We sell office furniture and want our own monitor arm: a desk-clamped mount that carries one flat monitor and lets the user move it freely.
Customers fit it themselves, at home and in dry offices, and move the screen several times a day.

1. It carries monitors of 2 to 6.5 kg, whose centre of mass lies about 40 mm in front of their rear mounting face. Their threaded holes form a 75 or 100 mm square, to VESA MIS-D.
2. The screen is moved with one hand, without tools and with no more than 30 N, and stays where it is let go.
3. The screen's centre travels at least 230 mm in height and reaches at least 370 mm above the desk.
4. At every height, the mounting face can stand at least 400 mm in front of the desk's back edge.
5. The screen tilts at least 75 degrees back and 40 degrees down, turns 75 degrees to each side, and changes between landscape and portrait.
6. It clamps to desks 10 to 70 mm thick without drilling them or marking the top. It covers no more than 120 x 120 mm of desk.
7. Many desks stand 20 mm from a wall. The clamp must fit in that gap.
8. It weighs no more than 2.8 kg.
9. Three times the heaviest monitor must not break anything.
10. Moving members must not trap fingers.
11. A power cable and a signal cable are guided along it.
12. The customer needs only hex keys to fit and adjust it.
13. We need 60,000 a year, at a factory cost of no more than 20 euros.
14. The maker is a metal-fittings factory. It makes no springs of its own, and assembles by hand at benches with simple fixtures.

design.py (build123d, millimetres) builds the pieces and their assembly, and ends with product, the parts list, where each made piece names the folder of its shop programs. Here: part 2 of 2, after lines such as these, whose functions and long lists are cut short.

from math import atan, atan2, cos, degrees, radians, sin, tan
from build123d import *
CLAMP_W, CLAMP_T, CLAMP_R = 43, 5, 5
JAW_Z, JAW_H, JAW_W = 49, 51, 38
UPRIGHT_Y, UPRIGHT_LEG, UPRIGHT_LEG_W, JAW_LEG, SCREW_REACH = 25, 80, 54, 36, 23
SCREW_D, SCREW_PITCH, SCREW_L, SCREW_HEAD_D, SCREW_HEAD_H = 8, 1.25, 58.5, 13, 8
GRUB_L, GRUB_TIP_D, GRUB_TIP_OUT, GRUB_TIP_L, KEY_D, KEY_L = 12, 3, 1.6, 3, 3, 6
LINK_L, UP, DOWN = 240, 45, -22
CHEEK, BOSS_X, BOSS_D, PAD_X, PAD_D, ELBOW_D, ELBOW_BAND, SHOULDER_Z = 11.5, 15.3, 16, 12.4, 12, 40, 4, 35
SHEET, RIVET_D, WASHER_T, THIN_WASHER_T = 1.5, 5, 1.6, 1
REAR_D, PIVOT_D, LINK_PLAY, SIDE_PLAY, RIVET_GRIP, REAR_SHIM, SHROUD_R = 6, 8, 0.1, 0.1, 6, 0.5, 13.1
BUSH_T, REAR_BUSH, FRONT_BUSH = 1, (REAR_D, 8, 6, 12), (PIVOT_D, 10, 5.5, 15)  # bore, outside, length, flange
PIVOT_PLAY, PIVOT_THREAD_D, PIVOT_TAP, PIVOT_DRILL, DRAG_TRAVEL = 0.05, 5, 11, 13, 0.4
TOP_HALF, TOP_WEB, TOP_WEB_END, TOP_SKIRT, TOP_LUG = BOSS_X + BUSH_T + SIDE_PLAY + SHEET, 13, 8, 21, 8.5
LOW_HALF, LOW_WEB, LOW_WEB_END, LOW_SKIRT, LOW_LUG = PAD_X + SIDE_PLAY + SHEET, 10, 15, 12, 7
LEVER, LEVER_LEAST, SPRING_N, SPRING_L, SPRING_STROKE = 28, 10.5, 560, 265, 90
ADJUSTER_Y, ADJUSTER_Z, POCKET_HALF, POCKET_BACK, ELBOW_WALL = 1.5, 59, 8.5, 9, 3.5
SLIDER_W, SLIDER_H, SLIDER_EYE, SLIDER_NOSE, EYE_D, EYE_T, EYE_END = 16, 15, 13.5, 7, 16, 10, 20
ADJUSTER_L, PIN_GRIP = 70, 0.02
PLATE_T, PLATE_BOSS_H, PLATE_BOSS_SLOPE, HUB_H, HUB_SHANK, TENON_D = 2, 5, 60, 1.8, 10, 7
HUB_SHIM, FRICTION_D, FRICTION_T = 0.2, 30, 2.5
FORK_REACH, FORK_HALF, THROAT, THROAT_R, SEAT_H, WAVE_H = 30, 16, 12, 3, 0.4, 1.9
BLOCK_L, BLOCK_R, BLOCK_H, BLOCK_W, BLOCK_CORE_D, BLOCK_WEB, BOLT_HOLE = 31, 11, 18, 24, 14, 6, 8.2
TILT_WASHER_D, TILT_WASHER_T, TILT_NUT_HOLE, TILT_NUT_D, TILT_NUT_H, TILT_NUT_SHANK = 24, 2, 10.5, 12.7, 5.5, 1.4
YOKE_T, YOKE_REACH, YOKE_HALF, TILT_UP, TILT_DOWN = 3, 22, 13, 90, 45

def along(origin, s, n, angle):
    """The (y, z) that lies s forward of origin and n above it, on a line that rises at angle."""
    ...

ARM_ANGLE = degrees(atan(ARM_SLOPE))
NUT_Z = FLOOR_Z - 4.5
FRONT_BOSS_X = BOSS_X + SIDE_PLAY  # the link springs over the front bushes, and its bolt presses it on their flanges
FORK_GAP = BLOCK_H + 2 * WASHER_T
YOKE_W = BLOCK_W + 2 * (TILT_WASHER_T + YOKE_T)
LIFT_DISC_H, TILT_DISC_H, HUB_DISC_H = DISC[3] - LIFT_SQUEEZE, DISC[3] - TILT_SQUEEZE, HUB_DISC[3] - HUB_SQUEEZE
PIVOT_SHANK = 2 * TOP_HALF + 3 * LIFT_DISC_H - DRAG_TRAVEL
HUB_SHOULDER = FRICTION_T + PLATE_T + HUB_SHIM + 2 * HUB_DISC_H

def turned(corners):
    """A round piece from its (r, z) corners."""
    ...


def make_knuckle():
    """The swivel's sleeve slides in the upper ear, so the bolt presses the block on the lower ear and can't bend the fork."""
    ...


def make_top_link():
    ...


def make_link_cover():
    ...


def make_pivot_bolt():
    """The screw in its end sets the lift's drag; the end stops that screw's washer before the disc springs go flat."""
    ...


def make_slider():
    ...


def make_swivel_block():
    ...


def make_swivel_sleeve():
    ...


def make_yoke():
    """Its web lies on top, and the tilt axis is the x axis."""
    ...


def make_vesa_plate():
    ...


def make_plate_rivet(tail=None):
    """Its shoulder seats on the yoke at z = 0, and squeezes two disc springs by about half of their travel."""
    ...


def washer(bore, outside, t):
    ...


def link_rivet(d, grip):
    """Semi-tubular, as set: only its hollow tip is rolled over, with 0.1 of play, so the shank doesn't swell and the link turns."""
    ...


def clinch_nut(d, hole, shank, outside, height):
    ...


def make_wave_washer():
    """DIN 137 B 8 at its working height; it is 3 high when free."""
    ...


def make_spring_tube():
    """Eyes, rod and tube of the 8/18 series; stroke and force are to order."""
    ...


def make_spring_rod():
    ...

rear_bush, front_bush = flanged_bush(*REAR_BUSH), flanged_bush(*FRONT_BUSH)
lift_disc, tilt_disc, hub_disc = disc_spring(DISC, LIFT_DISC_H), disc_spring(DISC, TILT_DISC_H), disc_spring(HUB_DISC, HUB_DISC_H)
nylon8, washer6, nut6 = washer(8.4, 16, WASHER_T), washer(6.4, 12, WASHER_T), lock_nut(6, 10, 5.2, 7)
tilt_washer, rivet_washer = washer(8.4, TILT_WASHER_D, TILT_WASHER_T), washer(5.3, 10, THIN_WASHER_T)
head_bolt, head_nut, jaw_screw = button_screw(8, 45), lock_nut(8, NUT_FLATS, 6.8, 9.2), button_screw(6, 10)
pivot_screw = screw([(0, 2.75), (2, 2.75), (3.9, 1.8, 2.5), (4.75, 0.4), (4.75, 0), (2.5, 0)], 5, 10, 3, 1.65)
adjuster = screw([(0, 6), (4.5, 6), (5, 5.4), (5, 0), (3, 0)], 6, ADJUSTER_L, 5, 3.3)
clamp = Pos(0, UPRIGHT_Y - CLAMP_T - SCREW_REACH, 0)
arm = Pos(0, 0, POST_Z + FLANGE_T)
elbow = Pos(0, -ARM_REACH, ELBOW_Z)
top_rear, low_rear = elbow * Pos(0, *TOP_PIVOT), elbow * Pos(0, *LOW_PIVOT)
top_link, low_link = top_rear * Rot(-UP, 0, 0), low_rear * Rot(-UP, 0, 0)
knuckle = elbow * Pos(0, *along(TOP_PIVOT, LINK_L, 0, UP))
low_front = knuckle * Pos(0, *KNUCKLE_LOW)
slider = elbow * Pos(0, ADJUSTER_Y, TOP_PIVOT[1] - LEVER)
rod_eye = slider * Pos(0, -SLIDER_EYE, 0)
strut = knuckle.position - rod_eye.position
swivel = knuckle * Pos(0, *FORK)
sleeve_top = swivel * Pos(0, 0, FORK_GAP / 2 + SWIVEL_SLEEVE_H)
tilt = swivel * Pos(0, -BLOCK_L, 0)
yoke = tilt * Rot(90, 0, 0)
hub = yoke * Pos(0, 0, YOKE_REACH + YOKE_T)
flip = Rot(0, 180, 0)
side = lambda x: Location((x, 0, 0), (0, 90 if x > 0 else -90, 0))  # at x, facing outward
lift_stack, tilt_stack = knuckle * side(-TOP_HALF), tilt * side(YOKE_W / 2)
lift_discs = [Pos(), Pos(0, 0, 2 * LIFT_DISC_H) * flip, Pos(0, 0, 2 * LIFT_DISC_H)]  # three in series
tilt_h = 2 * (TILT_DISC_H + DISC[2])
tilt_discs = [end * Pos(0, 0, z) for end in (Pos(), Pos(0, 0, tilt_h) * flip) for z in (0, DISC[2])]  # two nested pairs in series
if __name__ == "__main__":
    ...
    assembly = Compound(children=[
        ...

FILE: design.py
        low_front * side(LOW_HALF) * link_rivet(RIVET_D, 2 * LOW_HALF),  # Knuckle rivet-1
        top_link * make_top_link(),  # Top link-1
        top_link * make_link_cover(),  # Link cover-1
        *[top_rear * side(x) * rear_bush for x in (BOSS_X, -BOSS_X)],  # Rear bush
        top_rear * side(-TOP_HALF) * washer(REAR_D, 12, REAR_SHIM),  # Pivot shim-1
        top_rear * side(TOP_HALF) * link_rivet(REAR_D, 2 * TOP_HALF + REAR_SHIM),  # Pivot rivet-1
        *[knuckle * side(x) * front_bush for x in (FRONT_BOSS_X, -FRONT_BOSS_X)],  # Front bush
        knuckle * side(TOP_HALF) * make_pivot_bolt(),  # Pivot bolt-1
        *[lift_stack * place * lift_disc for place in lift_discs],  # Disc spring
        lift_stack * Pos(0, 0, 3 * LIFT_DISC_H) * rivet_washer,  # Pivot washer-1
        lift_stack * Pos(0, 0, 3 * LIFT_DISC_H + THIN_WASHER_T) * pivot_screw,  # Pivot screw-1
        slider * make_slider(),  # Slider-1
        rod_eye * Location((-SLIDER_W / 2, 0, 0), (0, 90, 0)) * turned([(0, 0), (PIVOT_D / 2, 0, 0.4), (PIVOT_D / 2, SLIDER_W, 0.4), (0, SLIDER_W)]),  # Slider pin-1
        elbow * Pos(0, ADJUSTER_Y, ADJUSTER_Z + SEAT_H + WASHER_T) * adjuster,  # Adjuster screw-1
        elbow * Pos(0, ADJUSTER_Y, ADJUSTER_Z + SEAT_H) * washer6,  # Thrust washer-1
        elbow * Pos(0, ADJUSTER_Y, NUT_Z) * flip * nut6,  # Adjuster nut-1
        Plane(rod_eye.position, strut, (1, 0, 0)).location * make_spring_rod(),  # Gas spring rod-1
        Plane(knuckle.position, -strut, (1, 0, 0)).location * make_spring_tube(),  # Gas spring tube-1
        knuckle * make_knuckle(),  # Knuckle-1
        swivel * make_swivel_block(),  # Swivel block-1
        *[swivel * turn * Pos(0, 0, BLOCK_H / 2) * nylon8 for turn in (Rot(), flip)],  # Swivel washer
        swivel * Pos(0, 0, FORK_GAP / 2) * make_swivel_sleeve(),  # Swivel sleeve-1
        sleeve_top * make_wave_washer(),  # Wave washer-1
        *[tilt * side(x) * tilt_washer for x in (BLOCK_W / 2, -BLOCK_W / 2)],  # Tilt washer
        *[tilt_stack * place * tilt_disc for place in tilt_discs],  # Tilt spring
        tilt_stack * Pos(0, 0, tilt_h) * tilt_washer,  # Spring washer-1
        *[place * head_bolt for place in (sleeve_top * Pos(0, 0, WAVE_H), tilt_stack * Pos(0, 0, tilt_h + TILT_WASHER_T))],  # Head bolt
        swivel * flip * Pos(0, 0, FORK_HALF) * head_nut,  # Head nut-1
        tilt * side(-YOKE_W / 2) * clinch_nut(8, TILT_NUT_HOLE, TILT_NUT_SHANK, TILT_NUT_D, TILT_NUT_H),  # Tilt nut-1
        yoke * make_yoke(),  # Yoke-1
        hub * washer(10.5, FRICTION_D, FRICTION_T),  # Friction washer-1
        hub * Pos(0, 0, FRICTION_T + PLATE_T + PLATE_BOSS_H) * make_vesa_plate(),  # VESA plate-1
        hub * Pos(0, 0, FRICTION_T + PLATE_T) * washer(HUB_SHANK, 16, HUB_SHIM),  # Plate shim-1
        *[hub * Pos(0, 0, HUB_SHOULDER - HUB_DISC_H) * turn * hub_disc for turn in (flip, Rot())],  # Plate spring
        hub * make_plate_rivet(),  # Plate rivet-1
    ])

    def made(name, material, finish, **more):
        return {name: {"folder": name.lower().replace(" ", "_"), "material": material, "finish": finish, **more}}

    def bought(name, size, finish, **more):
        return {name: {"bought": size, "finish": finish, **more}}

    def copies(name, *numbers):
        return [f"{name}-{n}" for n in numbers]

    def joint(name, on, moves, place, axis, kind="hinge", **more):
        return {"name": name, "type": kind, "on": on, "moves": moves, "at": place.position, "axis": axis, **more}

    def put(way, travel, *names):
        return {"put": list(names), "from": way, "travel": travel}

    def thread(d, pitch, start, end, male=False):
        return {"male": male, "d": d, "pitch": pitch, "from": start, "to": end}

    PAINT, PLASTIC, BLACK, ZINC = "#2b2b2d paint", "#232325 plastic", "blackened steel", "zinc steel"
    S355 = "structural steel S355"  # as S355MC strip for cold forming
    X, Y, Z = Vector(1, 0, 0), Vector(0, 1, 0), Vector(0, 0, 1)
    arm_under, link_under = (Vector(0, *along((0, 0), 0, -1, angle)) for angle in (ARM_ANGLE, UP))
    clamp_down, clamp_up = (360 * (z - JAW_Z) / SCREW_PITCH for z in (SCREW_HEAD_H + SCREW_L, SCREW_HEAD_H + CLAMP_T))
    rivet = lambda d, length: f"semi-tubular rivet {d} x {length}, oval head, steel, grips {length - 0.6 * d:.1f}"  # lengths to order
    plain_bush = "flanged plain bush {} x {} x {}, flange {}, plastic".format
    disc, grub = "disc spring DIN 2093 A, 16 x 8.2 x 0.9, 1010 N", f"set screw with nylon tip M6 x {GRUB_L}, socket 3"
    gas_spring = f"gas spring with eyes 8/18, stroke {SPRING_STROKE}, length {SPRING_L}, {SPRING_N} N"
    product = {
        "name": "Desk-clamp monitor arm",
        "yearly": 60000,
        "pieces": {
            **made("Base plate", S355, PAINT),
            **made("Side pad", "rubber EPDM", "black rubber"),
            **made("Front pad", "rubber EPDM", "black rubber"),
            **made("Post", "free-cutting steel 11SMnPb30", ZINC),
            **made("Upright", S355, PAINT),
            **made("Jaw", S355, PAINT, threads=[thread(SCREW_D, SCREW_PITCH, (0, -SCREW_REACH, 0), (0, -SCREW_REACH, -CLAMP_T))]),
            **made("Clamp screw", "cold-heading steel C10C", BLACK, set=True,
                   threads=[thread(SCREW_D, SCREW_PITCH, (0, 0, SCREW_HEAD_H), (0, 0, SCREW_HEAD_H + SCREW_L), True)]),
            **made("Pressure pad", "steel DC01", ZINC),
            **made("Post bush", "acetal (POM)", PLASTIC),
            **made("Elbow bush", "acetal (POM)", PLASTIC),
            **made("Lower arm", "aluminium A380", PAINT),
            **made("Cable clip", "PA6", PLASTIC),
            **made("Elbow", "aluminium A380", PAINT),
            **made("Bottom link", S355, PAINT),
            **made("Top link", S355, PAINT),
            **made("Link cover", "ABS", PLASTIC),
            **made("Pivot bolt", "cold-heading steel C10C", BLACK,
                   threads=[thread(PIVOT_THREAD_D, 0.8, (0, 0, -PIVOT_SHANK), (0, 0, PIVOT_TAP - PIVOT_SHANK))]),
            **made("Slider", "sintered steel", BLACK, threads=[thread(6, 1, (0, 0, SLIDER_H / 2), (0, 0, -SLIDER_H / 2))]),
            **made("Knuckle", "aluminium A380", PAINT),
            **made("Swivel block", "aluminium A380", PAINT),
            **made("Swivel sleeve", "sintered steel", BLACK),
            **made("Yoke", S355, PAINT),
            **made("VESA plate", S355, PAINT),
            **made("Plate rivet", "cold-heading steel C10C", ZINC, set=True),
            **bought("Base screw", "ISO10642 M6x20", BLACK),
            **bought("Jaw screw", "ISO7380 M6x10", BLACK),
            **bought("Grub screw", grub, BLACK, material="steel, 45H", grams=1.54, threads=[thread(6, 1, (0, 0, GRUB_TIP_OUT), (0, 0, GRUB_L), True)]),
            **bought("Grub tip", grub, "white nylon", material="pa66", grams=0.024),
            **bought("Arm clip screw", "ISO7045 M4x10", BLACK),
            **bought("Link clip screw", "ISO7045 M4x8", BLACK),
            **bought("Clinch nut", "CLINCH M4", ZINC),
            **bought("Elbow rivet", rivet(RIVET_D, 9), ZINC, material="zinc steel", grams=1.6, set=True),
            **bought("Rivet washer", "ISO7089 M5", ZINC),
            **bought("Knuckle rivet", rivet(RIVET_D, 31), ZINC, material="zinc steel", grams=4.9, set=True),
            **bought("Pivot rivet", rivet(REAR_D, 40), ZINC, material="zinc steel", grams=9.3, set=True),
            **bought("Pivot shim", "shim ring 6 x 12 x 0.5, steel, DIN 988", BLACK, material="steel strip, cold rolled", grams=0.33),
            **bought("Rear bush", plain_bush(*REAR_BUSH), PLASTIC, material="filled pa6 with solid lubricant", grams=0.28),
            **bought("Front bush", plain_bush(*FRONT_BUSH), PLASTIC, material="filled pa6 with solid lubricant", grams=0.37),
            **bought("Pivot washer", "ISO7089 M5", BLACK),

            **bought("Pivot screw", "button head screw with nylon patch M5 x 10, socket 3", BLACK, material="steel", grams=2.2,
                     threads=[thread(PIVOT_THREAD_D, 0.8, (0, 0, 0), (0, 0, -10), True)]),
            **bought("Swivel washer", "NYLON M8", PLASTIC),
            **bought("Wave washer", "wave spring washer DIN137 B 8.4 x 15 x 0.8, for M8", BLACK, material="spring steel", grams=0.76),
            **bought("Tilt washer", "plastic washer M8, 8.4 x 24 x 2, wide, nylon", PLASTIC, material="pa66", grams=0.9),
            **bought("Friction washer", "plastic washer M10, 10.5 x 30 x 2.5, wide, nylon", PLASTIC, material="pa66", grams=1.8),
            **bought("Disc spring", disc, BLACK, material="spring steel 51CrV4", grams=1.05),
            **bought("Tilt spring", disc, BLACK, material="spring steel 51CrV4", grams=1.05),
            **bought("Spring washer", "large or penny washer ISO7093 M8, 24 x 2, zinc steel", ZINC, material="zinc steel", grams=6.2),
            **bought("Plate spring", "disc spring DIN 2093 B, 20 x 10.2 x 0.8, 748 N", BLACK, material="spring steel 51CrV4", grams=1.46, flexible=True),
            **bought("Plate shim", "shim ring 10 x 16 x 0.2, steel, DIN 988", "steel", material="steel strip, cold rolled", grams=0.19),
            **bought("Slider pin", f"cylindrical roller DIN 5402, {PIVOT_D} x {SLIDER_W}, hardened and ground", "steel", material="bearing steel 100Cr6", grams=6.3),
            **bought("Adjuster screw", f"socket cap screw M6 x {ADJUSTER_L}, fully threaded, class 8.8", BLACK, material="steel", grams=15.4,
                     threads=[thread(6, 1, (0, 0, 0), (0, 0, -ADJUSTER_L), True)]),
            **bought("Thrust washer", "ISO7089 M6", ZINC),
            **bought("Adjuster nut", "ISO7040 M6", ZINC),
            **bought("Gas spring rod", gas_spring, BLACK, material="steel C35", grams=72),
            **bought("Gas spring tube", gas_spring, "black paint", material="mild steel S235", grams=105),
            **bought("Head bolt", "ISO7380 M8x45", BLACK),
            **bought("Head nut", "ISO7040 M8", BLACK),
            **bought("Tilt nut", "self-clinching nut M8, for a 10.5 hole", ZINC, material="steel", grams=3.9,
                     threads=[thread(8, 1.25, (0, 0, -TILT_NUT_SHANK), (0, 0, TILT_NUT_H))]),
        },

        "bodies": {
            "base": ["Base plate-1"],
            "clamp screw": ["Clamp screw-1"],
            "pad": ["Pressure pad-1"],
            "lower arm": ["Lower arm-1", "Post bush-1", "Elbow bush-1", "Cable clip-1", "Arm clip screw-1", *copies("Grub screw", 1, 2), *copies("Grub tip", 1, 2)],
            "elbow": ["Elbow-1", "Pivot rivet-1", "Pivot shim-1", "Thrust washer-1", *copies("Elbow rivet", 1, 2), *copies("Rivet washer", 1, 2), *copies("Rear bush", 1, 2)],
            "top link": ["Top link-1", "Link cover-1", "Pivot bolt-1", "Pivot washer-1", "Pivot screw-1", *copies("Disc spring", 1, 2, 3)],
            "bottom link": ["Bottom link-1", "Clinch nut-1", "Cable clip-2", "Link clip screw-1"],
            "knuckle": ["Knuckle-1", "Knuckle rivet-1", "Head bolt-1", "Head nut-1", "Swivel sleeve-1", "Wave washer-1", *copies("Front bush", 1, 2), *copies("Swivel washer", 1, 2)],
            "adjuster": ["Adjuster screw-1", "Adjuster nut-1"],
            "slider": ["Slider-1", "Slider pin-1"],
            "rod": ["Gas spring rod-1"],
            "tube": ["Gas spring tube-1"],
            "block": ["Swivel block-1"],
            "yoke": ["Yoke-1", "Head bolt-2", "Tilt nut-1", "Spring washer-1", *copies("Tilt washer", 1, 2), *copies("Tilt spring", 1, 2, 3, 4),
                     "Plate rivet-1", "Friction washer-1", "Plate shim-1", *copies("Plate spring", 1, 2)],
            "plate": ["VESA plate-1"],
        },
        "joins": [["Side pad-1", "Base plate-1", "glue"], ["Side pad-2", "Base plate-1", "glue"], ["Front pad-1", "Base plate-1", "glue"],
                  ["Clinch nut-1", "Bottom link-1", "press"], ["Upright-1", "Base plate-1", "weld"], ["Link cover-1", "Top link-1", "snap"],
                  ["Plate rivet-1", "Yoke-1", "stake"], ["Tilt nut-1", "Yoke-1", "press"], ["Slider pin-1", "Slider-1", "press"],
                  ["Post bush-1", "Lower arm-1", "press"], ["Elbow bush-1", "Lower arm-1", "press"],
                  *[[name, "Elbow-1", "press"] for name in copies("Rear bush", 1, 2)], *[[name, "Knuckle-1", "press"] for name in copies("Front bush", 1, 2)]],
        "joints": [
            # For desks of 28 to 81; screwed to the upper holes, the jaw takes desks up to 51
            joint("clamp", "base", "clamp screw", clamp, Z, "screw", pitch=SCREW_PITCH, range=[-clamp_down, -clamp_up]),
            joint("pad", "clamp screw", "pad", clamp, Z),
            joint("swing", "base", "lower arm", arm, Z, range=[-90, 90], holds_by=["Grub tip-1", "Post-1"]),
            joint("fold", "lower arm", "elbow", elbow, Z, holds_by=["Grub tip-2", "Elbow-1"]),
            # The gas spring carries the screen; the front pivot's drag, 1.9 N m, holds what it leaves unbalanced
            joint("lift", "elbow", "top link", top_rear, -X, range=[DOWN - UP, 0], holds_by=["Front bush-1", "Top link-1"]),
            joint("follow", "elbow", "bottom link", low_rear, -X),
            joint("level", "top link", "knuckle", knuckle, X, holds_by=["Front bush-1", "Top link-1"]),
            joint("adjust", "elbow", "adjuster", slider, Z, range=[-360 * (LEVER - LEVER_LEAST), 0], after={"lift": -UP},
                  holds_by=["Adjuster screw-1", "Thrust washer-1"]),
            joint("lever", "elbow", "slider", slider, Z, "slide", range=[0, LEVER - LEVER_LEAST]),
            joint("eye", "slider", "rod", rod_eye, -X),
            joint("stroke", "rod", "tube", knuckle, strut.normalized(), "slide"),
            joint("swivel", "knuckle", "block", swivel, Z, range=[-90, 90], holds_by=["Swivel washer-1", "Swivel block-1"]),
            # The tilt holds 6.7 N m, 1.4 times the heaviest screen's moment; its washers may settle 0.15 before that screen slips
            joint("tilt", "block", "yoke", tilt, -X, range=[-TILT_DOWN, TILT_UP], holds_by=["Tilt washer-1", "Swivel block-1"]),
            joint("rotate", "yoke", "plate", hub, Y, holds_by=["Friction washer-1", "VESA plate-1"]),
        ],
        "loops": [{"between": ["bottom link", "knuckle"], "at": low_front.position, "axis": X},
                  {"between": ["tube", "top link"], "at": knuckle.position, "axis": X}],
        "couples": [{"follows": "lever", "drive": "adjust", "ratio": -1 / 360, "between": ["Slider-1", "Adjuster screw-1"]}],
        "stops": [{"joint": name, "at": at, "between": pair} for name, at, *pair in (
            ("clamp", -clamp_down, "Pressure pad-1", "Jaw-1"), ("clamp", -clamp_up, "Clamp screw-1", "Jaw-1"),
            ("swing", -90, "Lower arm-1", "Post-1"), ("swing", 90, "Lower arm-1", "Post-1"),
            ("lift", 0, "Top link-1", "Elbow-1"), ("lift", DOWN - UP, "Top link-1", "Knuckle-1"),
            ("lever", 0, "Slider-1", "Elbow-1"), ("lever", LEVER - LEVER_LEAST, "Slider-1", "Pivot rivet-1"),
            ("swivel", -90, "Swivel block-1", "Knuckle-1"), ("swivel", 90, "Swivel block-1", "Knuckle-1"),
            ("tilt", -TILT_DOWN, "Yoke-1", "Swivel block-1"), ("tilt", TILT_UP, "Yoke-1", "Swivel block-1"))],
        "order": [
            {"put": ["Base plate-1"]},
            put(-Z, 20, "Upright-1"), put(Z, 20, "Post-1"), put(-Z, 30, *copies("Base screw", 1, 2, 3)), put(-Z, 10, "Front pad-1", *copies("Side pad", 1, 2)),
            # The screw is run through the jaw and into the pad, then peened
            {"group": "jaw", "steps": [{"put": ["Jaw-1"]}, put(Z, 20, "Pressure pad-1"), put(-Z, 40, "Clamp screw-1")]},
            put(-Y, 40, "@jaw"), put(Y, 15, *copies("Jaw screw", 1, 2)),
            {"group": "screen mount", "steps": [
                {"put": ["Yoke-1"]}, put(-X, 10, "Tilt nut-1"), put(-Y, 10, "Friction washer-1"), put(-Y, 10, "VESA plate-1"),
                *[put(-Y, 10, name) for name in ("Plate shim-1", *copies("Plate spring", 1, 2))], put(-Y, 20, "Plate rivet-1")]},
            {"group": "spring", "steps": [{"put": ["Gas spring rod-1", "Gas spring tube-1"]}, put(Y, 30, "Slider-1"), put(X, 20, "Slider pin-1")]},
            # Lithium grease on the gas spring's eyes and on the bottom link's rivets and pads; the front bushes' flanges stay dry
            {"group": "upper arm", "steps": [
                {"put": ["Bottom link-1"]}, put(-link_under, 30, "Clinch nut-1"),
                put(Y, 50, "Elbow-1"), put(X, 10, "Rear bush-1"), put(-X, 10, "Rear bush-2"), put(X, 10, "Rivet washer-1"), put(-X, 10, "Rivet washer-2"),
                # These rivets go in from the pocket; a block between their heads backs them while their tips are rolled over outside
                *[{"put": [name], "path": [[x, 0, 0], [0, -15, 35]]} for name, x in zip(copies("Elbow rivet", 1, 2), (-9.5, 9.5))],
                {"put": ["@spring"], "path": [[0, 0, 12], [0, -28, 8], [0, -17, 30]]},
                # Lithium grease on the slider's back and thread, the thrust washer and the nut's seat; the nut leaves the screw free to turn
                put(Z, 10, "Thrust washer-1"), put(Z, ADJUSTER_L + 5, "Adjuster screw-1"), put(-Z, 40, "Adjuster nut-1"),
                put(-Y, 50, "Knuckle-1"), put(X, 10, "Front bush-1"), put(-X, 10, "Front bush-2"), put(X, 40, "Knuckle rivet-1"),
                put(Z, 60, "Top link-1"), put(-X, 10, "Pivot shim-1"), put(X, 50, "Pivot rivet-1"),
                # A pointed pilot, screwed into the bolt's end for this step, finds the gas spring's eye, which a fixture holds pushed in
                put(X, 55, "Pivot bolt-1"), *[put(-X, 20, name) for name in (*copies("Disc spring", 1, 2, 3), "Pivot washer-1", "Pivot screw-1")],
                put(-link_under, 50, "Link cover-1"), put(link_under, 20, "Cable clip-2"), put(link_under, 35, "Link clip screw-1"),
                put(-Y, 30, "Swivel washer-2"), put(-Y, 30, "Swivel block-1"), *[put(Z, 20, name) for name in ("Swivel washer-1", "Swivel sleeve-1", "Wave washer-1")],
                put(-Z, 15, "Head nut-1"), put(Z, 50, "Head bolt-1"),
                put(X, 10, "Tilt washer-1"), put(-X, 10, "Tilt washer-2"), put(-Y, 40, "@screen mount"),
                *[put(X, 10, name) for name in (*copies("Tilt spring", 1, 2, 4, 3), "Spring washer-1")], put(X, 50, "Head bolt-2")]},
            {"group": "bushed arm", "steps": [
                {"put": ["Lower arm-1"]}, put(-Z, 45, "Post bush-1"), put(Z, 30, "Elbow bush-1"), put(arm_under, 20, "Cable clip-1"), put(arm_under, 35, "Arm clip screw-1")]},
            put(Z, 55, "@bushed arm"), put(Z, 35, "@upper arm"), *[put(Y, 15, f"Grub screw-{n}", f"Grub tip-{n}") for n in (1, 2)],
        ],
        "show": [{"move": {"swing": 40, "fold": -75, "swivel": 35}, "seconds": 1.5}, {"move": {"lift": DOWN - UP, "tilt": 20}, "seconds": 1.5},
                 {"move": {"rotate": 90, "lift": -25}, "seconds": 1.5},
                 {"move": {"swing": 0, "fold": 0, "swivel": 0, "lift": 0, "tilt": 0, "rotate": 0}, "seconds": 1.5}],
        "carries": [{"on": ["VESA plate-1"], "newtons": 64}],  # 6.5 kg, whose centre lies some 40 ahead of the plate
        "stands": False,
        "mounted": ["Front pad-1", *copies("Side pad", 1, 2)],  # the desk is squeezed between these and the pressure pad
        "spec": {"size": [117, 478, 608], "grams": 2500, "mates": [["VESA plate-1", "VESA 75"], ["VESA plate-1", "VESA 100"]]},
    }
